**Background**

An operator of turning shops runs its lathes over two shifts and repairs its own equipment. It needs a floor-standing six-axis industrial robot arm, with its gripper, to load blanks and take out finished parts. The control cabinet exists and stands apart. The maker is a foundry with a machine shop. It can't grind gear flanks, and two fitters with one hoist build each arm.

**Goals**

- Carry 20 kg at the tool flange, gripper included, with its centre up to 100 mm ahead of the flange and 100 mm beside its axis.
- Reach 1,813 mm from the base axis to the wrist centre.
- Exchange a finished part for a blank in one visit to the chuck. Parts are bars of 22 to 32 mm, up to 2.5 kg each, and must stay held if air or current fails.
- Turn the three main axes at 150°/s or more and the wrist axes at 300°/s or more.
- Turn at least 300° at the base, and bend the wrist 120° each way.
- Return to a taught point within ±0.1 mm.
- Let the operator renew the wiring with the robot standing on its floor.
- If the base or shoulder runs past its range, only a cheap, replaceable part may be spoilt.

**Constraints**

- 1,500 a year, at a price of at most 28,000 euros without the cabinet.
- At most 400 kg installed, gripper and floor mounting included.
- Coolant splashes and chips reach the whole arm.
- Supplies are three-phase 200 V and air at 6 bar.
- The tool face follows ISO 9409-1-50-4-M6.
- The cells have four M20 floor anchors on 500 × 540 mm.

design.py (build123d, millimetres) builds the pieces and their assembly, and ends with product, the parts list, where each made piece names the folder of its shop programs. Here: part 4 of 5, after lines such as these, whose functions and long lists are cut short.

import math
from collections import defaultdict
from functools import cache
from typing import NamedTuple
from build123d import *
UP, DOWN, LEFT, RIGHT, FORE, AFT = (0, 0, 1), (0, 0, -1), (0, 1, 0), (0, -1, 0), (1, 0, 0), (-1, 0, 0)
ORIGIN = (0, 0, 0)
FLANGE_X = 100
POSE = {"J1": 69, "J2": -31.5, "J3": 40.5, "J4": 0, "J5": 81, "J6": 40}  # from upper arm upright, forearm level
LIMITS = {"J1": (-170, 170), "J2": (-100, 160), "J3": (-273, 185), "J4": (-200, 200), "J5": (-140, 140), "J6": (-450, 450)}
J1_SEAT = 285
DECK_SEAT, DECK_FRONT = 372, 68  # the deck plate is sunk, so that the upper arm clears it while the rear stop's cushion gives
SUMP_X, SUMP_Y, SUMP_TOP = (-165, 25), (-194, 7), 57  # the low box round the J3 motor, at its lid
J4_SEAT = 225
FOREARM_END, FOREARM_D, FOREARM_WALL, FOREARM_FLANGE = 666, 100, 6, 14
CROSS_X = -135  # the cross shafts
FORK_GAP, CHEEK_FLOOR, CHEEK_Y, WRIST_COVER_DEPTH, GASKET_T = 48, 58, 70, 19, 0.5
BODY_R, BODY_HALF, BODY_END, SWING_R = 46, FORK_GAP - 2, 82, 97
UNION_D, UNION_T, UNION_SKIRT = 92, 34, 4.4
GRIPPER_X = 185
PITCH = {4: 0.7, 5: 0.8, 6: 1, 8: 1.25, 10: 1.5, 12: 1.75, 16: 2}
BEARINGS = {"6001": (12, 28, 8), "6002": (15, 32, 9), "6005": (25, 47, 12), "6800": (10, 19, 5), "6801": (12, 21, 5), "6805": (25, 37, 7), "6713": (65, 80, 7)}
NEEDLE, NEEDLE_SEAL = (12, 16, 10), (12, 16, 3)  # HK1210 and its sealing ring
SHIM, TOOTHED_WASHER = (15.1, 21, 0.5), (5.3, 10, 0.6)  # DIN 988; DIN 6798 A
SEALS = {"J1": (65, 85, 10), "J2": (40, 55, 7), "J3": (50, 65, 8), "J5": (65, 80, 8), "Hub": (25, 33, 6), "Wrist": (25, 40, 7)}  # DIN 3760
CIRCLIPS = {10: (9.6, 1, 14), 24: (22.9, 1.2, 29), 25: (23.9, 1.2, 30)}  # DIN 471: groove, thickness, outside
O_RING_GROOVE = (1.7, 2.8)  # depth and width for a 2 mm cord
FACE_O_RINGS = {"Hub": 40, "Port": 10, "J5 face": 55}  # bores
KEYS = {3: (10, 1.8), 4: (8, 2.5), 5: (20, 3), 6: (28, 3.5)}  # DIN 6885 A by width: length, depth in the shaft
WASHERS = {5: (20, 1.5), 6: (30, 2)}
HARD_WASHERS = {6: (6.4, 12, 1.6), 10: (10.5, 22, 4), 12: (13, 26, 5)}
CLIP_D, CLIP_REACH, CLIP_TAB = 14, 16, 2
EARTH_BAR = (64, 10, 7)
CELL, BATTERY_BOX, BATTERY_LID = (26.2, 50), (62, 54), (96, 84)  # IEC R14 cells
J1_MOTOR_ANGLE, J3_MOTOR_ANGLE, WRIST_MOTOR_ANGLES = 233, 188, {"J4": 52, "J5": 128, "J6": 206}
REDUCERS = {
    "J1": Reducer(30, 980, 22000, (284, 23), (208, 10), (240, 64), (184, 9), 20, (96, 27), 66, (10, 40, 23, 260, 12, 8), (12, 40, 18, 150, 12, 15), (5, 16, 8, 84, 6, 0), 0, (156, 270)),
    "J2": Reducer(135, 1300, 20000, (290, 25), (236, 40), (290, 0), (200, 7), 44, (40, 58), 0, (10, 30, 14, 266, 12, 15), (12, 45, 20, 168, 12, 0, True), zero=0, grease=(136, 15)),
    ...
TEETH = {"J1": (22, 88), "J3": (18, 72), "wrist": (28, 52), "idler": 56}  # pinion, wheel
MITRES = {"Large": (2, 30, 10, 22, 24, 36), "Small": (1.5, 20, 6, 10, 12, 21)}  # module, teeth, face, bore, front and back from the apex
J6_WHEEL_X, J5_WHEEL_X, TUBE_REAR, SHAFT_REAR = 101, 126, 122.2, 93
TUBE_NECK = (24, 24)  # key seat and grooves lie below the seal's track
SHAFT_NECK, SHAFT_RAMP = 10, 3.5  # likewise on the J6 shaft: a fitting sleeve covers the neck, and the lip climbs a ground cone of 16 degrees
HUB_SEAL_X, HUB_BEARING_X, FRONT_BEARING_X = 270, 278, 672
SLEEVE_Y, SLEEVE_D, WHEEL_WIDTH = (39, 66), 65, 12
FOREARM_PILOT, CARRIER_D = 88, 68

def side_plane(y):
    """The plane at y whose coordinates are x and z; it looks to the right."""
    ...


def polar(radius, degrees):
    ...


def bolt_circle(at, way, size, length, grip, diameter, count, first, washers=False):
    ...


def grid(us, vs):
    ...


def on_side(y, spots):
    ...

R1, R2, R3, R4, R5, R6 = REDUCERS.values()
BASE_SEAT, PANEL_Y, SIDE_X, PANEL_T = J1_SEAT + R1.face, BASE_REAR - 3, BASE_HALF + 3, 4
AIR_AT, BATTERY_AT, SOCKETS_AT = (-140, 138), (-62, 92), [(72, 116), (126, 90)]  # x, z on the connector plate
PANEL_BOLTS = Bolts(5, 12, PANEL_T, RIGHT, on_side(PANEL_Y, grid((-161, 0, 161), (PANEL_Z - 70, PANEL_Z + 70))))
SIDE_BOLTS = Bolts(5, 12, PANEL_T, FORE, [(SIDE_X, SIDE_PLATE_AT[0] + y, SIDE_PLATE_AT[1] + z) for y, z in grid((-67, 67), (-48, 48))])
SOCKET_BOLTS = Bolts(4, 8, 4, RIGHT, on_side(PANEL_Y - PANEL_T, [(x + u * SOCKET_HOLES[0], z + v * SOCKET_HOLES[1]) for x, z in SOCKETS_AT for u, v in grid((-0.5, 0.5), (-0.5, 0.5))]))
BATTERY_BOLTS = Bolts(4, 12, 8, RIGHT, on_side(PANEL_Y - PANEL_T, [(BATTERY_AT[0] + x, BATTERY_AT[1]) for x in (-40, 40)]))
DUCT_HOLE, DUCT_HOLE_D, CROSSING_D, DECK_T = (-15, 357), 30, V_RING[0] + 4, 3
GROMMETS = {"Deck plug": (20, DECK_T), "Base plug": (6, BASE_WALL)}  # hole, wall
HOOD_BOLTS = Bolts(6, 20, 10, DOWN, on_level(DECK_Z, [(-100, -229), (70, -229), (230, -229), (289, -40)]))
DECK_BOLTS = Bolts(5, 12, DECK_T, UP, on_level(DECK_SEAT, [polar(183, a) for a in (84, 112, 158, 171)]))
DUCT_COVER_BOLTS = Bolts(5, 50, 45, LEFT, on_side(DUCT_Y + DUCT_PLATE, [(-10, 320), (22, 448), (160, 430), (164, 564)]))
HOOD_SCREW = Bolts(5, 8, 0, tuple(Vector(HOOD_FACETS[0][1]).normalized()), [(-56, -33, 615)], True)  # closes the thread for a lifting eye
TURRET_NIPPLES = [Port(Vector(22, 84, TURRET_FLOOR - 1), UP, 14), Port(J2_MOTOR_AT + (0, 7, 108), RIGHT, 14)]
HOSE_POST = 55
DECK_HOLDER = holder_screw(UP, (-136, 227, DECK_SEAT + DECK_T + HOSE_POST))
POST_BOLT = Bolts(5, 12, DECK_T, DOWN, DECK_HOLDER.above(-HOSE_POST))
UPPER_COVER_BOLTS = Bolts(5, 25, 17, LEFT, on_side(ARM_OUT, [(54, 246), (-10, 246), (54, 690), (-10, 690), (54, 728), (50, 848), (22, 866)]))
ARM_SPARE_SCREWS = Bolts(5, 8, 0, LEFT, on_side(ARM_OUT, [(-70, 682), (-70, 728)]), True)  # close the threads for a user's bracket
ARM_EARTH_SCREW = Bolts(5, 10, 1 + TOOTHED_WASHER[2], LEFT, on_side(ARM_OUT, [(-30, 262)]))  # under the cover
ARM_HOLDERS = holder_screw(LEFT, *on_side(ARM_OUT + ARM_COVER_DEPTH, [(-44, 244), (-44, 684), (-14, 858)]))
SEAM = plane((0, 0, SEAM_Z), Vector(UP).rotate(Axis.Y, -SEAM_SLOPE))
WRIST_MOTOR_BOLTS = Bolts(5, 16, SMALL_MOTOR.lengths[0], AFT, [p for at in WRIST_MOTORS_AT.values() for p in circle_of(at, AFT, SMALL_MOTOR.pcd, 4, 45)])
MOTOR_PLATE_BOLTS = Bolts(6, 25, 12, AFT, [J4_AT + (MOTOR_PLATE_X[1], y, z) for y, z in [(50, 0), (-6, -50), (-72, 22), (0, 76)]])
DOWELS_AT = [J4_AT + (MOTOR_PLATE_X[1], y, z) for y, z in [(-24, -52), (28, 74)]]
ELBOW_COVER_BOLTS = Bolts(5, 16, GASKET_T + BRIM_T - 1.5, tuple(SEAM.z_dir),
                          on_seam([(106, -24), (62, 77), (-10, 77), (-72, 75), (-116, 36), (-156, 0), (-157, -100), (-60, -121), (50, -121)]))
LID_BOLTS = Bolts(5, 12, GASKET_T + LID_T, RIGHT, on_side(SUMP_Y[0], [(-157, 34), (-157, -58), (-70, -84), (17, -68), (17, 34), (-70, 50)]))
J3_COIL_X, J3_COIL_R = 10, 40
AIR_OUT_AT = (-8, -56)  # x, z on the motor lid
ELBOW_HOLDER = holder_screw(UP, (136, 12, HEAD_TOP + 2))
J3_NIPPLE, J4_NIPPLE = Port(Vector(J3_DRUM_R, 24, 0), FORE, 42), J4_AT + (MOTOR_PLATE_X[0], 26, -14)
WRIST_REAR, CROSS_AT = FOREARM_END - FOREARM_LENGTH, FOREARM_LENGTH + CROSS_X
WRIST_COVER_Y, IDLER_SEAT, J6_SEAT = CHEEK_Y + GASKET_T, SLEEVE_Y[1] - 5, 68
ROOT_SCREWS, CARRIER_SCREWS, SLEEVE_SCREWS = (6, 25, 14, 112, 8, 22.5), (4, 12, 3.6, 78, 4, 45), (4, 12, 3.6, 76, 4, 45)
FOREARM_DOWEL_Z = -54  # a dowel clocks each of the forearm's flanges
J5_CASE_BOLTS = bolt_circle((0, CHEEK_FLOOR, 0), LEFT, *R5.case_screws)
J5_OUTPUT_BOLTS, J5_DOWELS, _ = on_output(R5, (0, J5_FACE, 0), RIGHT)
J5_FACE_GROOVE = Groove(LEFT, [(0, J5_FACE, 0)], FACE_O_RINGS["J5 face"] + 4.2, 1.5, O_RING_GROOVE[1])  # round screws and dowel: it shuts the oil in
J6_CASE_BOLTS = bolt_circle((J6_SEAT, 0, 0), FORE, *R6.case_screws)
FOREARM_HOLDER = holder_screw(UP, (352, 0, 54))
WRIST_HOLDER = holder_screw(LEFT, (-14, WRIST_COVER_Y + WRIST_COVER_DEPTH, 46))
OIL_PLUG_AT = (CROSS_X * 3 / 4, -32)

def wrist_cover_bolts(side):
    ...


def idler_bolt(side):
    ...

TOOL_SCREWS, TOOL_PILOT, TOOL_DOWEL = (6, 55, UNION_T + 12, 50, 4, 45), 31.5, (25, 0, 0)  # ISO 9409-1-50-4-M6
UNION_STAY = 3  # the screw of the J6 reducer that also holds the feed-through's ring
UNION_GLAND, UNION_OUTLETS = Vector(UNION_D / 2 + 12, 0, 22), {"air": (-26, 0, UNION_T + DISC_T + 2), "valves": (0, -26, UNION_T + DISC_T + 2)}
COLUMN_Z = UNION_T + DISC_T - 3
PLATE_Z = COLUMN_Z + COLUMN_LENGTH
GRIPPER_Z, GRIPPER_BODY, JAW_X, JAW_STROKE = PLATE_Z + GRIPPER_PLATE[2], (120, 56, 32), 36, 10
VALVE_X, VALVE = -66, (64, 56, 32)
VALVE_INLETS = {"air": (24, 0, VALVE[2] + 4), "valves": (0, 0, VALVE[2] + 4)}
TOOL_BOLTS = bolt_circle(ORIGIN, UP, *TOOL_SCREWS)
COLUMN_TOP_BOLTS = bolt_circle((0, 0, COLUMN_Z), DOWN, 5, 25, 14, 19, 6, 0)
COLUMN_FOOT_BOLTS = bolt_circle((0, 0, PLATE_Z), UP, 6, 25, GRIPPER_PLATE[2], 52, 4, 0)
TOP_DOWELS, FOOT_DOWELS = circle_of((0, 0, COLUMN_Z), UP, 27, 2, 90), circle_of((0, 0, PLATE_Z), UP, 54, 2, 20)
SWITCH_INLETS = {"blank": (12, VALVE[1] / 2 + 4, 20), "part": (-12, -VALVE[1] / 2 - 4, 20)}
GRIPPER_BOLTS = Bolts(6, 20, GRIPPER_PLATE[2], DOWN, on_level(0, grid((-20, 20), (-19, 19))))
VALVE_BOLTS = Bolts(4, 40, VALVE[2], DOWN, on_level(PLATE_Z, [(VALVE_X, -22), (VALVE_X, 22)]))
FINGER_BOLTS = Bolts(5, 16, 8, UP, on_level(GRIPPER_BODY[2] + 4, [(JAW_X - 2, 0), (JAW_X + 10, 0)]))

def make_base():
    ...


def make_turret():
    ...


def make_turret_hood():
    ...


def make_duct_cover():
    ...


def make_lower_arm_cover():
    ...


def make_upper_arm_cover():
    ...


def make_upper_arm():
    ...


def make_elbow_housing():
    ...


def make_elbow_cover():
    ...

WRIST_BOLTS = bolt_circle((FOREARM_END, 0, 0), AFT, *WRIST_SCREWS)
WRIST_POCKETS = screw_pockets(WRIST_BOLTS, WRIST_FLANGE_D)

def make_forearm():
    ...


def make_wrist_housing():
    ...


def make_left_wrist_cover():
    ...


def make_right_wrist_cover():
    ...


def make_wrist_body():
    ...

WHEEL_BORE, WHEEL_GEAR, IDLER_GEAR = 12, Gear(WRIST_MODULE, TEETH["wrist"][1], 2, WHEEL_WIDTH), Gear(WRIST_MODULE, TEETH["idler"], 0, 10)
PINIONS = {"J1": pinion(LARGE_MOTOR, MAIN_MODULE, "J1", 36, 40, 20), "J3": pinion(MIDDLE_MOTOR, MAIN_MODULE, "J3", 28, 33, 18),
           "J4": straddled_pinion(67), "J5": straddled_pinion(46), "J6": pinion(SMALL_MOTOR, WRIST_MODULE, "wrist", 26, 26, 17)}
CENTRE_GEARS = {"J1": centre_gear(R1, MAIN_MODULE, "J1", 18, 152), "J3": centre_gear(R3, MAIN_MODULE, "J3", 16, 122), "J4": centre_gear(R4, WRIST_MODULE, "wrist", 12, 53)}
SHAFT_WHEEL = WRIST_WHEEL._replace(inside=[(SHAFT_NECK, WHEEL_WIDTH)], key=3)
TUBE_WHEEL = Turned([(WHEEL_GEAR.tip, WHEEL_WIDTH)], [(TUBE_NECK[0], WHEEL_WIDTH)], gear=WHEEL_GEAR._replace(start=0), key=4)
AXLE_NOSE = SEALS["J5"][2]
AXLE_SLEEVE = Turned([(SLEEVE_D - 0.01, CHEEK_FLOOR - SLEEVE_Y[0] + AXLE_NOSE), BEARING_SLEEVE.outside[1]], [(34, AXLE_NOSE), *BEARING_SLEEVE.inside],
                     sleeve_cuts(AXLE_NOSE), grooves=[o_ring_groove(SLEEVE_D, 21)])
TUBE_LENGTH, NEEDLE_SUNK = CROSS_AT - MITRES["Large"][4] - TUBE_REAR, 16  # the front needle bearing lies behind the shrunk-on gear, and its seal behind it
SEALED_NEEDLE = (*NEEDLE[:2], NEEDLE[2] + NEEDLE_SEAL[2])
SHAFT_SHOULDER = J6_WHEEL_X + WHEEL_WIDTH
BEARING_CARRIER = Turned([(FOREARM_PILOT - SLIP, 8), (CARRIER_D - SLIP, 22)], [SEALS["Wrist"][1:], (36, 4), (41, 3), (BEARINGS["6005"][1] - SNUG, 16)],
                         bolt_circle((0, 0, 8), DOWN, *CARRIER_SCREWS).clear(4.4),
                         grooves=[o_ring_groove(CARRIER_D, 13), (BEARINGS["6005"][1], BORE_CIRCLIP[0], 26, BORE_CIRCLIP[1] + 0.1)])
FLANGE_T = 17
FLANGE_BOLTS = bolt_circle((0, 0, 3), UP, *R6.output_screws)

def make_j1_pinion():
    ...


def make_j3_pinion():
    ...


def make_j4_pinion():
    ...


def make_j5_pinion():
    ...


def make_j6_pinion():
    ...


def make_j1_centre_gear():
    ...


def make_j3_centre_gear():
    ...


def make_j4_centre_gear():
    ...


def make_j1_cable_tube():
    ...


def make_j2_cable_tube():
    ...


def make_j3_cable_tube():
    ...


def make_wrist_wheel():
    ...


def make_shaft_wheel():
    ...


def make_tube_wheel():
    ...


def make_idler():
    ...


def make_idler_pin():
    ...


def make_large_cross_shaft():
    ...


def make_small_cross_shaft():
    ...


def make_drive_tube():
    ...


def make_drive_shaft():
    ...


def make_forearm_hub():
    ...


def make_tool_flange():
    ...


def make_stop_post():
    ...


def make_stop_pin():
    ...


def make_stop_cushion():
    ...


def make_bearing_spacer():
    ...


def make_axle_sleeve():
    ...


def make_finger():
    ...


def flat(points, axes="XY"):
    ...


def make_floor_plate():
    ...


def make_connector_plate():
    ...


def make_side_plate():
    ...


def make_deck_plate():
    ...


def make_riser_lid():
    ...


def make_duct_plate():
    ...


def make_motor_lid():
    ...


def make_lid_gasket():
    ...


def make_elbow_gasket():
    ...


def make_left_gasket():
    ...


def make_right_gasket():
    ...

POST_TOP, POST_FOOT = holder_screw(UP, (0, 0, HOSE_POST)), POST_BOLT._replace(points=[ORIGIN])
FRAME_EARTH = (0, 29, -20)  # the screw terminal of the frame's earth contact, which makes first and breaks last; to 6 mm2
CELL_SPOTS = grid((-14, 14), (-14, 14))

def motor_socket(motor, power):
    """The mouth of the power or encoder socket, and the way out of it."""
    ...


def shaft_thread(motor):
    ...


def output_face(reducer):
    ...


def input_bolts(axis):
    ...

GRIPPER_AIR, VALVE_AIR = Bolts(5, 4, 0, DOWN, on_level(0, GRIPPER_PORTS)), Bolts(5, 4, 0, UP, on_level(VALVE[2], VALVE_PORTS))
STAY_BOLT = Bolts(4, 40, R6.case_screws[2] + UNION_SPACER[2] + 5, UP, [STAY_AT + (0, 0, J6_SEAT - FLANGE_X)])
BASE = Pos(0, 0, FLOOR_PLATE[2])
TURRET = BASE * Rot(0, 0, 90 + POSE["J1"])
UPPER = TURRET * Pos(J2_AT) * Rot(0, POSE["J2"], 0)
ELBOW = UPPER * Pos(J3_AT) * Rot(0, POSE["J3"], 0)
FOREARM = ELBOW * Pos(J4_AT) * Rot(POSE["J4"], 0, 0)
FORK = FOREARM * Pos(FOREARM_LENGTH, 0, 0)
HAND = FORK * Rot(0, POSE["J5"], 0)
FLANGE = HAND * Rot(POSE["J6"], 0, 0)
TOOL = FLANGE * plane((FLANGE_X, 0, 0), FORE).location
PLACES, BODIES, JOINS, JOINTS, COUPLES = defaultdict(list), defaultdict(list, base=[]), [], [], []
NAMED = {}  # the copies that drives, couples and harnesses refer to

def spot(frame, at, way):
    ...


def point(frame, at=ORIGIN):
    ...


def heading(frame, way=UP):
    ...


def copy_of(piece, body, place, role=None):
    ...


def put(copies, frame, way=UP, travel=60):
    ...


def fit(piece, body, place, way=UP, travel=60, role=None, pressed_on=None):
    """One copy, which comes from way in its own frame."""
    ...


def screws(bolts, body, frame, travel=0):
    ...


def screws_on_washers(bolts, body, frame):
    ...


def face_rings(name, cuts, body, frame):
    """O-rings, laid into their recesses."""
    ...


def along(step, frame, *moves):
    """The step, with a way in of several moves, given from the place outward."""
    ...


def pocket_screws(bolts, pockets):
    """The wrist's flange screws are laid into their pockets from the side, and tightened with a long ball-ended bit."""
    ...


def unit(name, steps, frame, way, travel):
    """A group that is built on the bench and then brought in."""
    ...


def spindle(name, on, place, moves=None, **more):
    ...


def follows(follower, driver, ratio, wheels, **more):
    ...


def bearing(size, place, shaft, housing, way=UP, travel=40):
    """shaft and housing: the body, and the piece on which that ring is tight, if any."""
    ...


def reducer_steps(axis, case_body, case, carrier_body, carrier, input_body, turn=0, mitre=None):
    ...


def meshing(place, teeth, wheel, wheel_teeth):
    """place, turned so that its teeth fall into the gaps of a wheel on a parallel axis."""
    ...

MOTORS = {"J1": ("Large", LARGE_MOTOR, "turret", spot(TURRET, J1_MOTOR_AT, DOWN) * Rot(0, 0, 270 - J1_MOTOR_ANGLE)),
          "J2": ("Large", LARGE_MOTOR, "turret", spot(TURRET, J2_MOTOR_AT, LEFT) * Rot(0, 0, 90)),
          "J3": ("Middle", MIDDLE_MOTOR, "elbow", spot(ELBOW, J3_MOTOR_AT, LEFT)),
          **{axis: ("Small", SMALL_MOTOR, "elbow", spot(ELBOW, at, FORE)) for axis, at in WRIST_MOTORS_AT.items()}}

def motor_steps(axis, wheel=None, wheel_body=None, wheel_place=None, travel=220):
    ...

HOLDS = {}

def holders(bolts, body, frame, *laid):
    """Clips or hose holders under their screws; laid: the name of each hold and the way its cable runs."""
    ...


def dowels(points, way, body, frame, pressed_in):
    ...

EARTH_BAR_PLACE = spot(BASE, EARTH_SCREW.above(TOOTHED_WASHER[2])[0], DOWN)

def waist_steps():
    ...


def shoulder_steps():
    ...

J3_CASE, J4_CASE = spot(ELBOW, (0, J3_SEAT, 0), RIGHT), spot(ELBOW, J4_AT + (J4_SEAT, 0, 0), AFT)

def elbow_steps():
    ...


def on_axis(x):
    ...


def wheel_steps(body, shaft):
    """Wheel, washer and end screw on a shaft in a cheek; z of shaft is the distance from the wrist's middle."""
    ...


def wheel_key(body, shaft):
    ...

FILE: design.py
def sleeve_steps(body, size, place, shaft, name="Bearing sleeve", nose=0):
    """A mitre gear on its shaft, in two bearings in a sleeve."""
    sleeve = fit(name, "forearm", place * Pos(0, 0, SLEEVE_Y[0] - nose))
    geared = [fit(f"{size} cross shaft", body, shaft * Pos(0, 0, MITRES[size][4])), fit(f"{size} mitre gear", body, shaft, DOWN, 30, f"{body} mitre", f"{size} cross shaft"),
              fit("Shim", body, shaft * Pos(0, 0, SLEEVE_Y[0] - SHIM[2]))]
    seats = ((body, f"{size} cross shaft"), ("forearm", name))
    steps = [sleeve, bearing("6002", place * Pos(0, 0, SLEEVE_Y[0]), *seats, DOWN), fit("Bearing spacer", body, place * Pos(0, 0, SLEEVE_Y[0] + BEARINGS["6002"][2])),
             bearing("6002", place * Pos(0, 0, SLEEVE_Y[1] - BEARINGS["6002"][2]), *seats),
             *unit(f"{body} with gear", geared, place, DOWN, 60), wheel_key(body, shaft)]
    if nose:
        steps.append(fit("Axle O-ring", "forearm", place * Pos(0, 0, SLEEVE_Y[0] - nose + AXLE_SLEEVE.grooves[0][2] + O_RING_GROOVE[1] / 2), DOWN))
    spindle(body, "forearm", place * Pos(0, 0, CHEEK_FLOOR))
    return [*unit(f"{body} in sleeve", steps, place, UP, 80), screws(bolt_circle((0, 0, CHEEK_FLOOR), UP, *SLEEVE_SCREWS), "forearm", place)]


def cheek_steps(axis, side, cross, axle, axle_body):
    """The three spur gears in one cheek, and its cover."""
    way, hand, body = (0, side, 0), "Left" if side > 0 else "Right", f"{axis} idler"
    pin, lid = spot(FORK, (CROSS_X / 2, 0, 0), way), wrist_cover_bolts(side)
    idler = meshing(pin, TEETH["idler"], cross, WHEEL_GEAR.teeth)
    steps = [*wheel_steps(f"{axis} cross shaft", cross), *wheel_steps(axle_body, axle), fit("Idler pin", "forearm", pin * Pos(0, 0, IDLER_SEAT + 0.5))]
    steps += [*unit(f"{body} with bearing", [fit("Idler", body, idler * Pos(0, 0, SLEEVE_Y[1] + 2), role=body),
                                             bearing("6001", pin * Pos(0, 0, SLEEVE_Y[1] + 4), ("forearm", None), (body, body))], pin, UP, 40),
              fit("Washer M5", "forearm", pin * Pos(0, 0, SLEEVE_Y[1] + WHEEL_WIDTH)), screws(idler_bolt(side), "forearm", FORK),
              fit(f"{hand} gasket", "forearm", FORK * side_plane(side * CHEEK_Y + (side > 0) * GASKET_T).location, (0, 0, -side)),
              fit(f"{hand} wrist cover", "forearm", FORK, way), screws(lid, "forearm", FORK),
              fit("Oil plug", "forearm", spot(FORK, on_side(side * (WRIST_COVER_Y + WRIST_COVER_DEPTH - 1), [OIL_PLUG_AT])[0], way))]
    spindle(body, "forearm", pin * Pos(0, 0, CHEEK_Y))
    follows(body, axle_body, -WHEEL_GEAR.teeth / TEETH["idler"], (body, f"{axle_body} wheel"))
    follows(f"{axis} cross shaft", body, -TEETH["idler"] / WHEEL_GEAR.teeth, (f"{axis} cross shaft wheel", body))
    return steps


def wrist_steps():
    left, right = (spot(FORK, (CROSS_X, 0, 0), way) for way in (LEFT, RIGHT))
    large, small = (Rot(0, 0, 180 / MITRES[size][1]) for size in MITRES)  # half a tooth
    j5, j6, seat, carrier = spot(FORK, ORIGIN, LEFT), spot(FORK, ORIGIN, RIGHT), Pos(0, 0, SLEEVE_Y[1]), on_axis(FOREARM_END - 8)
    j6_case, flange = spot(HAND, (J6_SEAT, 0, 0), AFT), TOOL * Pos(0, 0, -FLANGE_T)
    housing = fit("Wrist housing", "forearm", FORK)
    body = [fit("Wrist body", "wrist", HAND), bearing("6713", j6 * Pos(0, 0, SLEEVE_Y[0] - AXLE_NOSE), ("forearm", None), ("wrist", "Wrist body")),
            fit("J5 seal", "wrist", spot(HAND, (0, -BODY_HALF, 0), LEFT), DOWN, pressed_on="Wrist body"), *face_rings("J5 face", [J5_FACE_GROOVE], "wrist", HAND)]
    steps = [housing, *dowels([(WRIST_REAR, 0, FOREARM_DOWEL_Z)], AFT, "forearm", FORK, "Wrist housing"), *unit("wrist body with bearing", body, FORK, FORE, 140),
             *unit("J5 reducer", reducer_steps("J5", "forearm", j5 * seat, "wrist", spot(HAND, ORIGIN, LEFT) * seat, "J5 input", large.orientation.Z)
                   + [wheel_key("J5 input", j5 * large), fit("Dowel 6x12", "wrist", spot(HAND, J5_DOWELS[0] + (0, 6, 0), RIGHT), pressed_on="J5 reducer carrier")], j5, UP, 70),
             screws(J5_CASE_BOLTS, "forearm", FORK), *screws_on_washers(J5_OUTPUT_BOLTS, "wrist", HAND),
             *unit("J6 reducer", reducer_steps("J6", "wrist", j6_case, "flange", spot(FLANGE, (J6_SEAT, 0, 0), AFT), "J6 input",
                                               mitre=spot(HAND, ORIGIN, FORE) * Rot(0, 0, -POSE["J5"])), HAND, FORE, 90),
             screws(J6_CASE_BOLTS._replace(points=[at for k, at in enumerate(J6_CASE_BOLTS.points) if k != UNION_STAY]), "wrist", HAND),
             fit("Tool flange", "flange", flange), screws(FLANGE_BOLTS, "flange", flange),
             *sleeve_steps("J6 axle", "Small", j6, j6 * small, "Axle sleeve", AXLE_NOSE)]
    JOINS.append(["Bearing 6713 inner ring-1", NAMED["Axle sleeve"], "press"])
    tube = [fit("Drive tube", "J5 tube", on_axis(TUBE_REAR)),
            fit("Needle bearing", "J5 tube", on_axis(TUBE_REAR), DOWN, pressed_on="Drive tube"),
            fit("Shaft seal", "J5 tube", on_axis(TUBE_REAR + TUBE_LENGTH - NEEDLE_SUNK - SEALED_NEEDLE[2]), pressed_on="Drive tube"),
            fit("Needle bearing", "J5 tube", on_axis(TUBE_REAR + TUBE_LENGTH - NEEDLE_SUNK - NEEDLE[2]), pressed_on="Drive tube"),
            *unit("carrier with seal", [fit("Bearing carrier", "forearm", carrier), fit("Wrist seal", "forearm", carrier, DOWN, pressed_on="Bearing carrier"),
                                        fit("Carrier O-ring", "forearm", carrier * Pos(0, 0, BEARING_CARRIER.grooves[0][2] + O_RING_GROOVE[1] / 2))], carrier, DOWN, 600),
            fit("Circlip 25", "J5 tube", on_axis(FRONT_BEARING_X - CIRCLIPS[25][1])),
            bearing("6005", on_axis(FRONT_BEARING_X), ("J5 tube", None), ("forearm", "Bearing carrier")),
            fit("Circlip 25", "J5 tube", on_axis(FRONT_BEARING_X + BEARINGS["6005"][2])),
            fit("Bore circlip", "forearm", on_axis(FRONT_BEARING_X + BEARINGS["6005"][2])),
            fit("Large mitre gear", "J5 tube", spot(FORK, (CROSS_X, 0, 0), AFT), DOWN, 30, "J5 tube mitre", "Drive tube"),
            *unit("drive shaft with gear", [fit("Drive shaft", "J6 shaft", on_axis(SHAFT_REAR)),
                                            fit("Small mitre gear", "J6 shaft", spot(FORK, (CROSS_X, 0, 0), AFT), DOWN, 30, "J6 shaft mitre", "Drive shaft"),
                                            fit("Thrust washer", "J6 shaft", on_axis(TUBE_REAR + TUBE_LENGTH), DOWN, 640)], FORK, FORE, 640)]
    JOINS.append(["Bearing 6805 inner ring-1", NAMED["Drive tube"], "press"])
    steps += [*unit("long shafts", tube, FORK, AFT, 70), screws(bolt_circle((WRIST_REAR, 0, 0), AFT, *CARRIER_SCREWS), "forearm", FORK),
              *sleeve_steps("J5 cross shaft", "Large", left, left * large), *sleeve_steps("J6 cross shaft", "Small", right, right * small)]
    for name, on, place in (("J5 input", "forearm", j5 * seat), ("J6 input", "wrist", j6_case), ("J5 tube", "forearm", on_axis(FRONT_BEARING_X)), ("J6 shaft", "forearm", on_axis(FRONT_BEARING_X))):
        spindle(name, on, place)
    follows("J6 axle", "J6 input", 1, ("J6 axle mitre", "J6 input mitre"))
    steps += cheek_steps("J5", 1, left * large, j5 * large, "J5 input") + cheek_steps("J6", -1, right * small, j6 * small, "J6 axle")
    follows("J5 tube", "J5 cross shaft", 1, ("J5 tube mitre", "J5 cross shaft mitre"))
    follows("J6 shaft", "J6 cross shaft", 1, ("J6 shaft mitre", "J6 cross shaft mitre"))
    return [*unit("wrist unit", steps, FORK, FORE, 600), *pocket_screws(WRIST_BOLTS, WRIST_POCKETS)]


def rear_gear_steps():
    steps = [fit("Thrust bush", "J6 shaft", on_axis(SHAFT_SHOULDER), DOWN, 260), fit(f"Circlip {TUBE_NECK[0]}", "J5 tube", on_axis(J5_WHEEL_X + WHEEL_WIDTH), DOWN, 260)]
    for wheel, body, shaft, key, x in (("Tube wheel", "J5 tube", TUBE_NECK[0], TUBE_WHEEL.key, J5_WHEEL_X), ("Shaft wheel", "J6 shaft", SHAFT_NECK, SHAFT_WHEEL.key, J6_WHEEL_X)):
        keyed = fit(f"Key {key}", body, on_axis(x + WHEEL_WIDTH / 2) * Pos(shaft / 2 - KEYS[key][1], 0, 0))
        steps += [along(keyed, FOREARM, (0, 8, 0), (-260, 0, 0)),
                  fit(wheel, body, on_axis(x), DOWN, 260, f"{body} wheel"), fit(f"Circlip {shaft}", body, on_axis(x - CIRCLIPS[shaft][1]), DOWN, 260)]
    steps += [fit("Dowel 5x16", "elbow", spot(ELBOW, at + (8, 0, 0), AFT), travel=240, pressed_on="Elbow housing") for at in DOWELS_AT]
    plate = [fit("Motor plate", "elbow", ELBOW), bearing("6800", on_axis(SHAFT_REAR), ("J6 shaft", None), ("elbow", "Motor plate")),
             fit("Grease nipple", "elbow", spot(ELBOW, J4_NIPPLE, AFT))]
    steps += [{"group": "motor plate with bearing", "steps": plate}, along({"put": ["@motor plate with bearing"]}, ELBOW, (-60, 0, 0), (0, 0, 200)),
              screws(MOTOR_PLATE_BOLTS, "elbow", ELBOW)]
    for axis, wheel, body, place in (("J6", "J6 shaft wheel", "J6 shaft", on_axis(0)), ("J5", "J5 tube wheel", "J5 tube", on_axis(0)), ("J4", "J4 centre gear", "J4 gear", J4_CASE)):
        steps += motor_steps(axis, wheel, body, place, 80)
    return steps + [screws(WRIST_MOTOR_BOLTS, "elbow", ELBOW)]


def on_panel(at):
    return spot(BASE, on_side(PANEL_Y - PANEL_T, [at])[0], RIGHT)


AIR_OUTLET = spot(ELBOW, on_side(SUMP_Y[0] - LID_BOLTS.grip, [AIR_OUT_AT])[0], RIGHT)


def cover_steps():
    box = on_panel(BATTERY_AT)
    panel = [fit("Connector plate", "base", BASE * side_plane(PANEL_Y).location),
             *[put([copy_of(piece, "base", on_panel(at)) for piece in (f"{kind} socket", f"{kind} hood")], box) for kind, at in zip(("Power", "Connector"), SOCKETS_AT)],
             screws(SOCKET_BOLTS, "base", BASE),
             fit("Battery box", "base", box, travel=70), put([copy_of("Cell", "base", box * (Pos(u, v, 3 - CELL[1]) if u == v else Pos(u, v, 3) * Rot(180, 0, 0))) for u, v in CELL_SPOTS], box),
             fit("Battery lid", "base", box), screws(BATTERY_BOLTS, "base", BASE), fit("Air port", "base", on_panel(AIR_AT), role="air in"),
             fit("Lock nut", "base", spot(on_panel(AIR_AT), (0, 0, -PANEL_T), DOWN))]
    lid = [fit("Motor lid", "elbow", ELBOW * side_plane(SUMP_Y[0] - GASKET_T).location), fit("Air port", "elbow", AIR_OUTLET, role="air out"),
           fit("Lock nut", "elbow", spot(AIR_OUTLET, (0, 0, -LID_BOLTS.grip), DOWN))]
    deck = [fit("Deck plate", "turret", TURRET * Pos(0, 0, DECK_SEAT)), fit("Hose post", "turret", TURRET * Pos(POST_BOLT.points[0])), screws(POST_BOLT, "turret", TURRET)]
    plug = fit("Deck plug", "turret", TURRET * Pos(*flat([TURRET_NIPPLES[0].at])[0], DECK_SEAT))
    return [*unit("connector panel", panel, BASE, RIGHT, 80), screws(PANEL_BOLTS, "base", BASE),
            fit("Side plate", "base", BASE * Plane.YZ.offset(SIDE_X).location), screws(SIDE_BOLTS, "base", BASE),
            *unit("deck", deck, TURRET, AFT, 280), screws(DECK_BOLTS, "turret", TURRET), along(plug, TURRET, (0, 0, 7), (-50, 20, 0), (-200, 0, 40)),
            fit("Turret hood", "turret", TURRET, UP, 320), screws(HOOD_BOLTS, "turret", TURRET), screws(HOOD_SCREW, "turret", TURRET),
            fit("Duct cover", "turret", TURRET, LEFT), screws(DUCT_COVER_BOLTS, "turret", TURRET),
            fit("Upper arm cover", "upper arm", UPPER, LEFT), screws(UPPER_COVER_BOLTS, "upper arm", UPPER), screws(ARM_SPARE_SCREWS, "upper arm", UPPER),
            fit("Lid gasket", "elbow", ELBOW * side_plane(SUMP_Y[0]).location), *unit("lid with port", lid, ELBOW, RIGHT, 60), screws(LID_BOLTS, "elbow", ELBOW),
            fit("Elbow gasket", "elbow", ELBOW * SEAM.location, UP, 160), fit("Elbow cover", "elbow", ELBOW * Pos(SEAM.z_dir * GASKET_T), SEAM.z_dir, 160), screws(ELBOW_COVER_BOLTS, "elbow", ELBOW),
            *holders(DECK_HOLDER, "turret", TURRET, ("turret hose", (4, 3, 0))),
            *holders(ARM_HOLDERS, "upper arm", UPPER, ("low hose", (-1, 0, 8)), ("high hose", (1, 0, 10)), ("top hose", (-1, 0, 3))),
            *holders(ELBOW_HOLDER, "elbow", ELBOW, ("elbow hose", (1, -2, 0))),
            *holders(FOREARM_HOLDER, "forearm", FOREARM, ("forearm hose", FORE)),
            *holders(WRIST_HOLDER, "forearm", FORK, ("wrist hose", (1, 0, -6)))]


UNION_PLACE = spot(HAND, (FLANGE_X, 0, 0), FORE)
VALVE_PLACE = spot(TOOL, (VALVE_X, 0, PLATE_Z), DOWN)
GRIPPERS = {"blank": TOOL * Pos(GRIPPER_X, 0, GRIPPER_Z), "part": TOOL * Pos(-GRIPPER_X, 0, GRIPPER_Z)}


def gripper_steps():
    adapter = [fit("Gripper column", "flange", TOOL * Pos(0, 0, COLUMN_Z)),
               *dowels(TOP_DOWELS, DOWN, "flange", TOOL, "Gripper column"),
               fit("Gripper disc", "flange", TOOL * Pos(0, 0, UNION_T - 5), DOWN), screws(COLUMN_TOP_BOLTS, "flange", TOOL)]
    steps = [fit("Gripper plate", "flange", TOOL * Pos(0, 0, PLATE_Z)), *dowels(FOOT_DOWELS, DOWN, "flange", TOOL, "Gripper plate"),
             fit("Valve block", "flange", VALVE_PLACE), screws(VALVE_BOLTS, "flange", TOOL),
             put([copy_of("Air fitting", "flange", spot(VALVE_PLACE, at, UP)) for at in VALVE_AIR.points], VALVE_PLACE)]
    for name, place in GRIPPERS.items():
        jaws = {f"{name} jaw {k + 1}": place * Rot(0, 0, 180 * k) for k in range(2)}
        steps += [put([copy_of("Gripper body", "flange", place, name)] + [copy_of("Gripper jaw", jaw, at, jaw) for jaw, at in jaws.items()], place),
                  screws(GRIPPER_BOLTS, "flange", place), put([copy_of("Air fitting", "flange", spot(place, at, DOWN)) for at in GRIPPER_AIR.points], place, DOWN)]
        for jaw, at in jaws.items():
            steps += [fit("Finger", jaw, at), screws(FINGER_BOLTS, jaw, at)]
            JOINTS.append({"name": jaw, "type": "slide", "on": "flange", "moves": jaw, "at": point(at, (JAW_X, 0, GRIPPER_BODY[2] - 8)), "axis": heading(at, AFT), "range": [0, JAW_STROKE]})
    steps += [*unit("gripper adapter", adapter, TOOL, DOWN, 60), screws(COLUMN_FOOT_BOLTS, "flange", TOOL)]
    return [fit("Dowel 6x12", "flange", TOOL * Pos(TOOL_DOWEL) * Pos(0, 0, -6), pressed_on="Tool flange"),
            fit("Spacer", "wrist", UNION_PLACE * Pos(STAY_BOLT.above(R6.case_screws[2])[0])),
            put([copy_of("Union ring", "wrist", UNION_PLACE), copy_of("Union rotor", "flange", TOOL)], TOOL), screws(STAY_BOLT, "wrist", UNION_PLACE, 90),
            fit("Dowel 6x12", "flange", TOOL * Pos(TOOL_DOWEL) * Pos(0, 0, UNION_T - 6), pressed_on="Union rotor"),
            *unit("gripper", steps, TOOL, UP, 80), screws(TOOL_BOLTS, "flange", TOOL, 180)]


AXES = {"J1": ("base", "turret", spot(TURRET, (0, 0, J1_SEAT), UP)), "J2": ("turret", "upper arm", spot(UPPER, ORIGIN, LEFT)), "J3": ("upper arm", "elbow", spot(ELBOW, ORIGIN, LEFT)),
        "J4": ("elbow", "forearm", on_axis(J4_SEAT)), "J5": ("forearm", "wrist", spot(FORK, ORIGIN, LEFT)), "J6": ("wrist", "flange", TOOL)}
for axis, (parent, child, place) in AXES.items():
    spindle(axis, parent, place, child, range=[end - POSE[axis] for end in LIMITS[axis]])
ORDER = waist_steps() + shoulder_steps() + elbow_steps() + wrist_steps() + rear_gear_steps() + cover_steps() + gripper_steps()


# ================================================================ Wiring
# Supplies, all fused in the controller's cabinet, whose two-channel stop circuit cuts the first two:
#   motor power: six-axis amplifier, 3 x 200 V; rated and peak, 16 and 40 A to J1 and J2, 6.4 and 16 A to J3 (on 40 A pins),
#     2.6 and 8 A to each wrist motor (on 10 A pins); power connector
#   brakes: 24 V, 0.9 A at most each; signal connector
#   encoders: 5 V, 0.15 A each, with one screened serial pair to the servo card; signal connector
#   gripper: 24 V; four outputs of 0.05 A to the bistable valves, and inputs from two jaw switches and the pressure switch; air at 6 bar; outside conduit
# The valves stay as they are without current; the non-return valve and the closing springs keep the grip without air.
# The inside harness is loose fine wires in an open braid, laid untwisted at the middle of each range. At J1 and J3 it lies in a loop round the axis,
# so that about a metre of it shares the turn.
# Earth: from the screw terminal of the power connector's leading frame contact to a bar in the base; from there to the upper arm and to each motor, whose flange earths its casting.
# A spare air line runs inside, from the connector plate to the elbow.
# The four cells in the base give each encoder 6 V while the cabinet is off or unplugged. Their box's two leads end in a keyed, latched plug,
# which passes the box's window; behind it, two splices part the supply into a pair for each encoder.
PHASES = {"Large": ("4 mm2", 16), "Middle": ("0.75 mm2", 6.4), "Small": ("0.5 mm2", 2.6)}
PLUGS = {"Large": ("M23", "M12 8"), "Middle": ("M17", "M12 8"), "Small": ("M12 power", "M8 6")}
POLES = [("+", "+6V", "orange"), ("-", "0V", "grey")]
BATTERY_PLUG, BATTERY_PLUG_AT = "JST SM 2", Vector(-10, -200, 52)
GRIPPER_NETS = [("+24V", "brown", 0.05), ("0V", "blue", 0.15), ("blank shut", "white", 0.05), ("blank open", "green", 0.05), ("part shut", "yellow", 0.05),
                ("part open", "grey", 0.05), ("blank held", "pink", 0.01), ("part held", "red", 0.01), ("air on", "black", 0.01)]
VALVE_CABLE = {"kind": "9x0.14 robot cable", "d": 5.2, "cores": [[net, str(pin), str(pin), colour, amps] for pin, (net, colour, amps) in enumerate(GRIPPER_NETS, 1)]}


def lead(frame, *points):
    return [point(frame, p) for p in points]


def coil(place, radius, first, turns, start, end):
    """Points of a helix about a place's z axis, from an angle and a height."""
    count = round(abs(turns) * 6)
    return lead(place, *[(*polar(radius, first + 360 * turns * k / count), start + (end - start) * k / count) for k in range(count + 1)])


def terminals(on, place, by, depth, rows, columns, pitch):
    pins = grid([pitch * (k - (columns - 1) / 2) for k in range(columns)], [pitch * (k - (rows - 1) / 2) for k in range(rows)])
    return {"on": on, "by": by, "at": point(place, (0, 0, -depth)), "out": heading(place, DOWN), "pins": {str(k + 1): point(place, (u, v, -depth)) for k, (u, v) in enumerate(pins)}}


def arm_harness():
    # the connectors' contacts are crimped and then snapped into their inserts
    ends = {"power": terminals("Power socket-1", on_panel(SOCKETS_AT[0]), "spring", 14, 7, 3, 7) | {"keyed": "male insert and coding pins"},
            "signal": terminals("Connector socket-1", on_panel(SOCKETS_AT[1]), "spring", 14, 7, 6, 5) | {"keyed": "female insert and coding pins"},
            "frame earth": {"on": "Power socket-1", "by": "ferrule", "at": point(on_panel(SOCKETS_AT[0]), FRAME_EARTH), "out": heading(on_panel(SOCKETS_AT[0]), DOWN)},
            "battery": {"by": BATTERY_PLUG, "mates": "Battery.plug", "at": point(BASE, BATTERY_PLUG_AT), "out": list(FORE), "row": list(UP)},
            **{f"{net} splice": {"by": "splice", "at": point(BASE, BATTERY_PLUG_AT + (x, 0, 0)), "along": list(FORE)} for net, x in (("+6V", 40), ("0V", 60))},
            "earth": terminals("Earth bar-1", EARTH_BAR_PLACE * Pos(0, 0, EARTH_BAR[2] / 2) * Rot(90, 0, 0), "screw", EARTH_BAR[1] / 2, 1, 8, 8),
            "arm earth": {"on": "Screw M5x10-1", "by": "ring M5", "at": point(UPPER, ARM_EARTH_SCREW.above(TOOTHED_WASHER[2])[0]), "out": heading(UPPER, (1, 0, 2)), "row": heading(UPPER, LEFT)}}
    for name, place in (("air in", on_panel(AIR_AT)), ("air out", AIR_OUTLET)):
        ends[name] = {"on": NAMED[name], "by": "fitting", "at": point(place, (0, 0, -16)), "out": heading(place, DOWN)}
    wires = [["PE", "frame earth.1", "earth.7", "4 mm2 flex PTFE green-yellow", 0], ["PE", "earth.8", "arm earth.1", "1.5 mm2 flex PTFE green-yellow", 0]]
    wires += [[net, f"battery.{pin}", f"{net} splice.1", f"AWG24 flex PTFE {colour}", 0.006] for pin, (_, net, colour) in enumerate(POLES, 1)]
    cables = [{"kind": "PU hose 4x2.5", "d": 4, "from": "air in", "to": "air out"}]
    for k, (axis, (size, motor, _, place)) in enumerate(MOTORS.items()):
        for end, power, plug in ((f"{axis}M", True, PLUGS[size][0]), (f"{axis}P", False, PLUGS[size][1])):
            mouth, out = motor_socket(motor, power)
            ends[end] = {"on": NAMED[f"{axis} {'brake' if power and motor.sockets else 'encoder'}"], "by": plug, "at": point(place, mouth), "out": heading(place, out),
                         "row": heading(place, FORE), "keyed": "marked sleeve and length of the branch"}
        section, amps = PHASES[size]
        wires += [[f"{axis} {phase}", f"power.{3 * k + n}", f"{axis}M.{n}", f"{section} flex PTFE 600 V {colour}", amps] for n, (phase, colour) in enumerate(zip("UVW", ("red", "white", "black")), 1)]
        wires.append(["PE", f"earth.{k + 1}", f"{axis}M.4", f"{section} flex PTFE 600 V green-yellow", 0])
        for n, (pole, net, colour) in enumerate(POLES, 1):
            wires += [[f"{axis} brake{pole}", f"signal.{7 * k + 5 + n}", f"{axis}M.{4 + n}", "AWG22 flex PTFE yellow", 0.9],
                      [net, f"{net} splice.1", f"{axis}P.{4 + n}", f"AWG26 flex PTFE {colour}", 0.001]]
        cores = [("+5V", "red", 0.15), ("0V", "black", 0.15), (f"{axis} data+", "blue", 0.02), (f"{axis} data-", "white", 0.02)]
        cables.append({"kind": "4x0.14 screened robot cable, two twisted pairs", "d": 3.6, "from": "signal", "to": f"{axis}P",  # the screen goes from the plug's shell to the fifth pin
                       "cores": [[net, str(7 * k + n), str(n), colour, load] for n, (net, colour, load) in enumerate(cores, 1)]})
    ends["J3P"]["exit"] = heading(ELBOW, (1, 1, 0))  # angled plugs, under the roof of the motor box and under the cover
    for axis in WRIST_MOTOR_ANGLES:
        ends[f"{axis}M"]["exit"] = heading(ELBOW, (0, -1, -1))
    holds = {name: hold for name, hold in HOLDS.items() if "hose" not in name}
    for name, body, frame, at, way in (("panel", "base", BASE, (118, -182, 76), (1, 3, -2)), ("split", "base", BASE, (126, -148, 58), (1, 8, -3)),
                                       ("motors", "turret", TURRET, (50, -150, 384), RIGHT), ("J3 branch", "elbow", ELBOW, (22, -100, 64), (-1, 0, 1)),
                                       ("wrist motors", "elbow", ELBOW, (-114, -56, 86), (-1, 2, 2))):
        holds[name] = {"body": body, "at": point(frame, at), "along": heading(frame, way)}
    braided = lambda *via: {"via": list(via), "cover": "grey braid"}
    runs = [["power", 90, "panel"], ["signal", 53, "panel"], ["panel", 40, "split"], ["panel", 110, "earth"], ["frame earth", 140, "earth"],
            ["battery", 30, "+6V splice", 21, "0V splice", 80, "panel"], ["air in", 330, "split"], ["J3 branch", 200, "air out"], ["upper arm", 75, "arm earth"],
            braided("split", 76, "base turret", 950, *coil(BASE, 76, -100, -0.9, 54, 135), *lead(BASE, (10, -30, 165), (-8, -6, 230), (8, -6, 330)), *lead(TURRET, (25, -40, 384)), "hood", 55, "motors"),
            braided("split", 70, "base arm", 890, *coil(BASE, 54, -110, -1.25, 76, 145), *lead(BASE, (8, 8, 210), (-8, 6, 320)), *lead(TURRET, (-10, 45, 364)), "deck",
                    193, *lead(TURRET, (DUCT_HOLE[0], 195, DUCT_HOLE[1]), (15, 230, 385)), "duct",
                    515, *lead(TURRET, (120, 232, 495), (150, 200, 525)), *lead(UPPER, (0, 160, 4), (0, 128, 70), (-6, 124, 180)), "upper arm",
                    1090, *lead(UPPER, (0, 128, 520), (0, 134, 700), (0, 142, 755), (0, 105, 788), (0, 20, 790)), *coil(spot(ELBOW, (J3_COIL_X, 0, 0), RIGHT), J3_COIL_R, 60, 1.4, 24, 78), "elbow",
                    140, *lead(ELBOW, (55, -94, 5)), "J3 branch", 175, *lead(ELBOW, (-25, -92, 86), (-80, -86, 82)), "wrist motors"),
            *[braided("motors", length, end) for end, length in (("J1M", 195), ("J1P", 220), ("J2M", 75), ("J2P", 100))],
            ["J3 branch", 70, "J3M"], ["J3 branch", 85, "J3P"],
            *[["wrist motors", length, end] for end, length in (("J4M", 145), ("J4P", 150), ("J5M", 125), ("J5P", 120), ("J6M", 65), ("J6P", 50))]]
    return {"name": "Arm", "after": "@J4 motor", "ends": ends, "holds": holds, "runs": runs, "wires": wires, "cables": cables}


def battery_lead():
    ends = {"box": terminals("Battery box-1", on_panel(BATTERY_AT), "lead", BATTERY_BOX[1], 1, 2, 3),
            "plug": {"by": BATTERY_PLUG, "mates": "Arm.battery", "at": point(BASE, BATTERY_PLUG_AT), "out": list(AFT), "row": list(UP)}}
    return {"name": "Battery", "after": "@connector panel", "ends": ends, "runs": [["box", 140, *lead(BASE, (-70, -160, 70), (-60, -190, 50)), "plug"]],
            "wires": [[net, f"box.{pin}", f"plug.{pin}", f"AWG24 {colour}", 0.006] for pin, (_, net, colour) in enumerate(POLES, 1)]}

def tool_harness():
    ends = {"cell": {"by": "open", "at": point(BASE, (20, -268, 12)), "out": list(AFT)},
            "union": {"on": "Union ring-1", "by": "lead", "at": point(UNION_PLACE, UNION_GLAND), "out": heading(UNION_PLACE, FORE)}}  # a gland with a push-in port and terminals behind it
    holds = {name: hold for name, hold in HOLDS.items() if "hose" in name}
    # The loops over J3, J4 and J5 are let out, and the elbow's holder is turned, so that the conduit follows each axis over its whole range
    # Near the ends of those ranges it bends to 30 to 45 mm, which it bears now and then, but not in every cycle.
    conduit = ["cell", 2000, *lead(BASE, (-204, -272, 25), (-345, -190, 110), (-290, -25, 200), (-110, 130, 212), (60, 150, 206), (155, 20, 210), (160, -120, 300)),
               *lead(TURRET, (-232, 140, 425)), "turret hose",
               640, *lead(TURRET, (-50, 285, 428), (50, 296, 445), (80, 290, 520)), *lead(UPPER, (-20, 245, 130)), "low hose", 443, "high hose", 179, "top hose",
               800, *lead(ELBOW, (-165, 240, 90), (-230, 305, 145), (-160, 285, 210), (-25, 195, 250), (75, 100, 272)), "elbow hose",
               560, *lead(ELBOW, (200, -70, 300), (320, -115, 330), (400, -60, 310), (335, 15, 255)), "forearm hose",
               590, *lead(FORK, (-340, 10, 90), (-140, 50, 136), (-42, 100, 120)), "wrist hose",
               600, *lead(FORK, (-30, 110, -40), (-130, 100, -80), (-160, 130, -160), (-70, 190, -170), (10, 150, -135)), "union"]
    return {"name": "Tool", "ends": ends, "holds": holds, "runs": [{"via": conduit, "cover": "conduit 14"}],
            "cables": [{"kind": "PU hose 6x4", "d": 6, "from": "cell", "to": "union"},
                       VALVE_CABLE | {"from": "cell", "to": "union"}]}


def valve_leads():
    leads = []
    for name, by, length, cable in (("air", "fitting", 55, {"kind": "PU hose 6x4", "d": 6}), ("valves", "lead", 100, VALVE_CABLE)):
        ends = {"union": {"on": "Union rotor-1", "by": by, "at": point(TOOL, UNION_OUTLETS[name]), "out": heading(TOOL)},
                "block": {"on": "Valve block-1", "by": "fitting" if name == "air" else "screw", "at": point(VALVE_PLACE, VALVE_INLETS[name]), "out": heading(VALVE_PLACE)}}
        leads.append({"name": f"Gripper {name}", "ends": ends, "runs": [["union", length, "block"]], "cables": [cable | {"from": "union", "to": "block"}]})
    for name, length in (("blank", 305), ("part", 145)):
        at = Vector(SWITCH_INLETS[name])
        ends = {"switch": {"on": NAMED[name], "by": "lead", "at": point(GRIPPERS[name]), "out": heading(TOOL, DOWN)},
                "block": {"on": "Valve block-1", "by": "screw", "at": point(VALVE_PLACE, at), "out": heading(VALVE_PLACE, (0, at.Y, 0))}}
        cores = [[net, str(pin), str(pin), colour, 0.01] for pin, (net, colour) in enumerate((("+24V", "brown"), ("0V", "blue"), (f"{name} held", "black")), 1)]
        leads.append({"name": f"Jaw switch {name}", "ends": ends, "runs": [["switch", length, "block"]],
                      "cables": [{"kind": "3x0.14 robot cable", "d": 3, "from": "switch", "to": "block", "cores": cores}]})
    return leads


def air_tubes():
    tubes = []
    ports = [(name, at) for name in ("part", "blank") for at in GRIPPER_AIR.points]
    for k, (start, (name, at), fitting, length) in enumerate(zip(VALVE_AIR.above(22), ports, (7, 8, 5, 6), (195, 150, 250, 330)), 1):
        ends = {"valve": {"on": f"Air fitting-{k}", "by": "fitting", "at": point(VALVE_PLACE, start), "out": heading(VALVE_PLACE)},
                "gripper": {"on": f"Air fitting-{fitting}", "by": "fitting", "at": point(GRIPPERS[name], Vector(at) - (0, 0, 22)), "out": heading(TOOL, DOWN)}}
        crest = lead(TOOL, (0, -2 * start.Y, 62)) if name == "blank" else []
        tubes.append({"name": f"Air tube {k}", "ends": ends, "runs": [["valve", length, *crest, "gripper"]],
                      "cables": [{"kind": "blue PU hose 6x4", "d": 6, "from": "valve", "to": "gripper"}]})
    return tubes


HARNESSES = [arm_harness(), battery_lead(), tool_harness(), *valve_leads(), *air_tubes()]


# ================================================================ Parts list

YELLOW, DARK = "#f5dc00 paint", "#34373b paint"
IRON, CAST_ALLOY, ALLOY, STEEL, GEAR_STEEL = "ductile iron", "aluminium A356", "aluminium 6061-T6", "mild steel S235", "case-hardening steel 16MnCr5"
MADE = [
    (IRON, DARK, ["Base"]),
    (IRON, YELLOW, ["Turret"]),
    (CAST_ALLOY, YELLOW, ["Turret hood", "Duct cover", "Upper arm", "Lower arm cover", "Upper arm cover", "Elbow housing", "Elbow cover", "Forearm",
                          "Wrist housing", "Left wrist cover", "Right wrist cover", "Wrist body"]),
    (STEEL, "#9a9ea3 paint", ["Floor plate"]),
    (STEEL, DARK, ["Connector plate", "Side plate"]),
    (STEEL, YELLOW, ["Deck plate", "Riser lid", "Duct plate"]),
    ("aluminium 5052-H32", YELLOW, ["Motor lid"]),
    ("rubber NBR", "black rubber", ["Left gasket", "Right gasket", "Elbow gasket", "Lid gasket"]),
    ("TPU", "black rubber", ["Stop cushion"]),
    ("acetal (POM)", "black plastic", ["J2 cable tube"]),
    (GEAR_STEEL, "steel", [f"{axis} pinion" for axis in PINIONS] + [f"{axis} centre gear" for axis in CENTRE_GEARS] + ["Wrist wheel", "Shaft wheel", "Tube wheel", "Idler"]),
    ("alloy steel 42CrMo4", "steel", ["Drive tube", "Large cross shaft", "Small cross shaft", "Idler pin", "Axle sleeve", "Bearing spacer"]),
    ("alloy steel 42CrMo4", "blackened steel", ["Stop post", "Stop pin"]),
    ("bearing steel 100Cr6", "steel", ["Drive shaft"]),
    ("steel C45", "blackened steel", ["J1 cable tube", "J3 cable tube", "Tool flange", "Finger"]),
    (ALLOY, YELLOW, ["Forearm hub"]),
    (ALLOY, "black paint", ["Gripper disc", "Gripper column"]),
    (ALLOY, "aluminium", ["Motor plate", "Bearing carrier", "Bearing sleeve", "Gripper plate"]),
]


def bought(name, material, finish, grams=0, **more):
    return {"bought": name, "material": material, "finish": finish, **({"grams": grams} if grams else {}), **more}


def stud(size, pitch, length):
    return [{"male": True, "d": size, "pitch": pitch, "from": [0, 0, 0], "to": [0, 0, -length]}]


def parts_list():
    pieces = {name: {"folder": name.lower().replace(" ", "_"), "material": material, "finish": finish} for material, finish, names in MADE for name in names}
    for name in PLACES:
        if "crew M" in name:
            pieces[name] = {"bought": f"{'ISO7380' if name.startswith('Button') else 'ISO4762'} {name.split()[-1]}", "finish": "blackened steel"}
    for size, motor in {size: motor for size, motor, _, _ in MOTORS.values()}.items():
        for part, material, finish, share in (("stator", "steel", "black paint", 0.55), ("rotor", "steel", "steel", 0.25), ("brake", "steel", "black paint", 0.17), ("encoder", "PBT", "red plastic", 0.03)):
            pieces[f"{size} motor {part}"] = bought(motor.name, material, finish, round(motor.grams * share))
        pieces[f"{size} motor rotor"]["threads"] = shaft_thread(motor).threads()
    for axis, r in REDUCERS.items():
        name = f"cycloidal reducer {r.flange[0]}, {r.ratio} to 1, {r.torque} N m, with main bearings and output seal"
        pieces[f"{axis} reducer case"] = bought(name, "alloy steel", "blackened steel", round(0.36 * r.grams))
        pieces[f"{axis} reducer carrier"] = bought(name, "alloy steel", "blackened steel", round(0.52 * r.grams), threads=output_face(r)[0].threads())
        pieces[f"{axis} reducer input"] = bought(name, "alloy steel", "steel", threads=[] if axis in ("J2", "J6") else input_bolts(axis).threads())
        pieces[f"{axis} main bearing"] = bought(name, "bearing steel", "steel")
        pieces[f"{axis} O-ring"] = bought(f"O-ring {r.o_ring[0] - 4} x 2, NBR", "rubber NBR", "black rubber", 2)
    special = {"6713": bought("thin section ball bearing 6713, 65 x 80 x 7", "bearing steel", "steel", 35),
               "6805": bought("sealed ball bearing 6805 with C3 play, 25 x 37 x 7", "bearing steel", "steel", 11)}
    for size in BEARINGS:
        entry = special.get(size, {"bought": f"BEARING {size}"})
        pieces.update({f"Bearing {size} {ring} ring": entry for ring in ("inner", "outer")})
    pieces.update({f"{name} seal": bought("rotary shaft seal {} x {} x {}, type A, nbr".format(*size), "rubber NBR", "black rubber", round(size[1] / 3)) for name, size in SEALS.items()})
    pieces.update({f"Key {w}": bought(f"round-ended key {w} x {w} x {length}", "steel", "steel", round(w * w * length / 140, 1)) for w, (length, _) in KEYS.items()})
    pieces.update({f"Circlip {d}": bought(f"shaft circlip DIN 471 {d} x {t}", "spring steel", "blackened steel", d / 20, flexible=True) for d, (_, t, _) in CIRCLIPS.items()})
    pieces.update({f"Washer M{size}": bought(f"large washer M{size}, {d} x {t}", "steel", "zinc steel", round(d * d * t / 170)) for size, (d, t) in WASHERS.items()})
    pieces.update({f"Hard washer M{size}": bought(f"hardened washer 300 HV, {bore} x {d} x {t}", "steel", "blackened steel", round((d * d - bore * bore) * t / 162)) for size, (bore, d, t) in HARD_WASHERS.items()})
    pieces.update({f"{name} O-ring": bought(f"O-ring {bore} x 2, NBR", "rubber NBR", "black rubber", round(bore / 80, 1)) for name, bore in FACE_O_RINGS.items()})
    for name, (hole, wall) in GROMMETS.items():
        pieces[name] = bought(f"blind rubber grommet for a hole of {hole} in a wall of {wall}", "rubber NBR", "black rubber", math.ceil(hole / 7))
    power = "heavy-duty connector, size 10B, male, coded, 9 pins 40 A and 12 pins 10 A, 690 V, with leading frame earth for 6 mm2, bulkhead housing and hood"
    connector = "heavy-duty connector, size 10B, female, coded, 42 pins 10 A 250 V, bulkhead housing and hood"
    gripper = "pneumatic cylinder, parallel gripper with two jaws, 10 mm a jaw, 600 N at 6 bar, with closing spring and jaw switch"
    union = "rotary feed-through for flange ISO 9409-1-50-4-M6: one air passage 10 bar, slip ring with ten ways 24 V 1 A"
    return pieces | {
        "Large mitre gear": bought("mitre bevel gear, module 2, 30 teeth, hardened, bore 22 H6", "alloy steel", "steel", 130),
        "Small mitre gear": bought("mitre bevel gear, module 1.5, 20 teeth, hardened, bore 10 H6", "alloy steel", "steel", 28),
        "Needle bearing": bought("needle roller bearing HK1210, 12 x 16 x 10", "bearing steel", "steel", 5),
        "Dowel 5x16": {"bought": "ISO2338 5x16"},
        "Dowel 6x12": {"bought": "ISO2338 6x12"},
        "Eye bolt": bought("eye bolt DIN580 M12, 340 kg, steel C15E, zinc-plated", "steel", "zinc steel", 180, threads=stud(12, PITCH[12], 20)),
        "Grease nipple": bought("short cone-head grease nipple, M6", "steel", "zinc steel", 3, threads=stud(6, PITCH[6], 5)),
        "Oil plug": bought("screw plug DIN908 M10x1, steel, hexagon socket 5, with captive NBR sealing ring", "steel", "blackened steel", 7, threads=stud(10, 1, 8)),
        "Buffer": bought("rubber buffer 50 x 16 with M8 stud", "rubber", "black rubber", 70, threads=stud(8, PITCH[8], 10)),
        "Cable clip": bought(f"cushioned cable clip with latched lid for {CLIP_D} mm, M5", "steel", "zinc steel", 8),
        "Hose post": bought(f"hexagon pillar M5 x {HOSE_POST}, 13 across flats, female at both ends", "steel", "blackened steel", 59, threads=POST_TOP.threads() + POST_FOOT.threads()),
        "Hose holder": bought("conduit holder with lid, size 14", "PA6", "black plastic", 12),
        "Power socket": bought(power, "aluminium", "#8d9196 paint", 220),
        "Power hood": bought(power, "aluminium", "#8d9196 paint", 320),
        "Earth bar": bought("earth terminal bar, eight ways to 6 mm2", "brass", "nickel", 32),
        "Toothed washer": bought("serrated lock washer DIN 6798 A 5.3", "spring steel", "zinc steel", 0.25),
        "Connector socket": bought(connector, "aluminium", "#8d9196 paint", 180),
        "Connector hood": bought(connector, "aluminium", "#8d9196 paint", 280),
        "Battery box": bought("panel battery holder for four C cells, 6 V, with leads, keyed plug and a 0.5 A resettable fuse", "ABS", "black plastic", 70),
        "Battery lid": bought("lid for panel battery holder", "ABS", "black plastic", 35),
        "Cell": bought("alkaline cell LR14, 1.5 V", "steel", "black paint", 67),
        "Air port": bought("one-touch bulkhead union M10x1, 10 mm tube outside and 4 mm inside, 10 bar", "brass", "nickel", 25, threads=stud(10, 1, 11)),
        "Lock nut": bought("thin lock nut M10x1, 17 across flats", "brass", "nickel", 7, threads=[{"male": False, "d": 10, "pitch": 1, "from": [0, 0, 0], "to": [0, 0, 5]}]),
        "Bore circlip": bought("bore circlip DIN 472 47 x 1.75", "spring steel", "blackened steel", 7, flexible=True),
        "Hub circlip": bought("bore circlip DIN 472 37 x 1.5", "spring steel", "blackened steel", 4, flexible=True),
        "Thrust bush": bought("sintered bronze bush 12 x 20 x 9", "bronze", "bronze", 12),
        "Thrust washer": bought("sintered bronze thrust washer 12 x 22 x 3", "bronze", "bronze", 6),
        "Shim": bought("shim ring DIN 988 15 x 21 x 0.5", "steel", "steel", 0.65),
        "Shaft seal": bought("rotary shaft seal G 12 x 16 x 3 for needle bearings, nbr", "rubber NBR", "black rubber", 1),
        "V-ring": bought("V-ring seal VA-50, NBR, greased", "rubber NBR", "black rubber", 4),
        "Carrier O-ring": bought(f"O-ring {CARRIER_D - 4} x 2, NBR", "rubber NBR", "black rubber", 1),
        "Axle O-ring": bought(f"O-ring {SLEEVE_D - 4} x 2, NBR", "rubber NBR", "black rubber", 1),
        "Air fitting": bought("one-touch air fitting, M5, for 6 mm tube", "brass", "orange plastic", 6, threads=stud(5, PITCH[5], 4)),
        "Union ring": bought(union, "aluminium", "black paint", 330),
        "Union rotor": bought(union, "steel", "blackened steel", 520),
        "Spacer": bought("spacer sleeve 4.3 x 7 x 20", "steel", "blackened steel", 4),
        "Valve block": bought("manifold with two bistable 5/2 solenoid valves, 24 V 1 W, with non-return valve and pressure switch at its inlet", "aluminium", "#23236e paint", 320,
                              threads=VALVE_AIR.threads()),
        "Gripper body": bought(gripper, "aluminium", "dark grey paint", 650, threads=GRIPPER_BOLTS.threads() + GRIPPER_AIR.threads()),
        "Gripper jaw": bought(gripper, "steel", "steel", 75, threads=FINGER_BOLTS.threads()),
    }


RATINGS = {"J1": (980, 2450, 195), "J2": (1290, 3200, 175), "J3": (490, 1225, 180), "J4": (66, 190, 360), "J5": (60, 175, 360), "J6": (35, 85, 550)}  # N m, N m, degrees a second
JAWS = [joint["name"] for joint in JOINTS if joint["type"] == "slide"]

if __name__ == "__main__":
    def copies(name, piece):
        return [place * piece for place in PLACES[name]]

    assembly = Compound(children=[
        *copies("Base", make_base()),  # Base
        *copies("Turret", make_turret()),  # Turret
        *copies("Turret hood", make_turret_hood()),  # Turret hood
        *copies("Duct cover", make_duct_cover()),  # Duct cover
        *copies("Upper arm", make_upper_arm()),  # Upper arm
        *copies("Lower arm cover", make_lower_arm_cover()),  # Lower arm cover
        *copies("Upper arm cover", make_upper_arm_cover()),  # Upper arm cover
        *copies("Elbow housing", make_elbow_housing()),  # Elbow housing
        *copies("Elbow cover", make_elbow_cover()),  # Elbow cover
        *copies("Forearm", make_forearm()),  # Forearm
        *copies("Wrist housing", make_wrist_housing()),  # Wrist housing
        *copies("Left wrist cover", make_left_wrist_cover()),  # Left wrist cover
        *copies("Right wrist cover", make_right_wrist_cover()),  # Right wrist cover
        *copies("Wrist body", make_wrist_body()),  # Wrist body
        *copies("Floor plate", make_floor_plate()),  # Floor plate
        *copies("Connector plate", make_connector_plate()),  # Connector plate
        *copies("Side plate", make_side_plate()),  # Side plate
        *copies("Deck plate", make_deck_plate()),  # Deck plate
        *copies("Riser lid", make_riser_lid()),  # Riser lid
        *copies("Duct plate", make_duct_plate()),  # Duct plate
        *copies("Motor lid", make_motor_lid()),  # Motor lid
        *copies("Left gasket", make_left_gasket()),  # Left gasket
        *copies("Right gasket", make_right_gasket()),  # Right gasket
        *copies("J1 pinion", make_j1_pinion()),  # J1 pinion
        *copies("J3 pinion", make_j3_pinion()),  # J3 pinion
        *copies("J4 pinion", make_j4_pinion()),  # J4 pinion
        *copies("J5 pinion", make_j5_pinion()),  # J5 pinion
        *copies("J6 pinion", make_j6_pinion()),  # J6 pinion
        *copies("J1 centre gear", make_j1_centre_gear()),  # J1 centre gear
        *copies("J3 centre gear", make_j3_centre_gear()),  # J3 centre gear
        *copies("J4 centre gear", make_j4_centre_gear()),  # J4 centre gear
        *copies("Wrist wheel", make_wrist_wheel()),  # Wrist wheel
        *copies("Shaft wheel", make_shaft_wheel()),  # Shaft wheel
        *copies("Tube wheel", make_tube_wheel()),  # Tube wheel
        *copies("Idler", make_idler()),  # Idler
        *copies("Drive tube", make_drive_tube()),  # Drive tube
        *copies("Large cross shaft", make_large_cross_shaft()),  # Large cross shaft
        *copies("Small cross shaft", make_small_cross_shaft()),  # Small cross shaft
        *copies("Idler pin", make_idler_pin()),  # Idler pin
        *copies("Axle sleeve", make_axle_sleeve()),  # Axle sleeve
        *copies("Bearing spacer", make_bearing_spacer()),  # Bearing spacer
        *copies("Stop post", make_stop_post()),  # Stop post
        *copies("Stop pin", make_stop_pin()),  # Stop pin
        *copies("Stop cushion", make_stop_cushion()),  # Stop cushion
        *copies("Elbow gasket", make_elbow_gasket()),  # Elbow gasket
        *copies("Lid gasket", make_lid_gasket()),  # Lid gasket
        *copies("Drive shaft", make_drive_shaft()),  # Drive shaft
        *copies("J1 cable tube", make_j1_cable_tube()),  # J1 cable tube
        *copies("J2 cable tube", make_j2_cable_tube()),  # J2 cable tube
        *copies("J3 cable tube", make_j3_cable_tube()),  # J3 cable tube
        *copies("Tool flange", make_tool_flange()),  # Tool flange
        *copies("Finger", make_finger()),  # Finger
        *copies("Forearm hub", make_forearm_hub()),  # Forearm hub
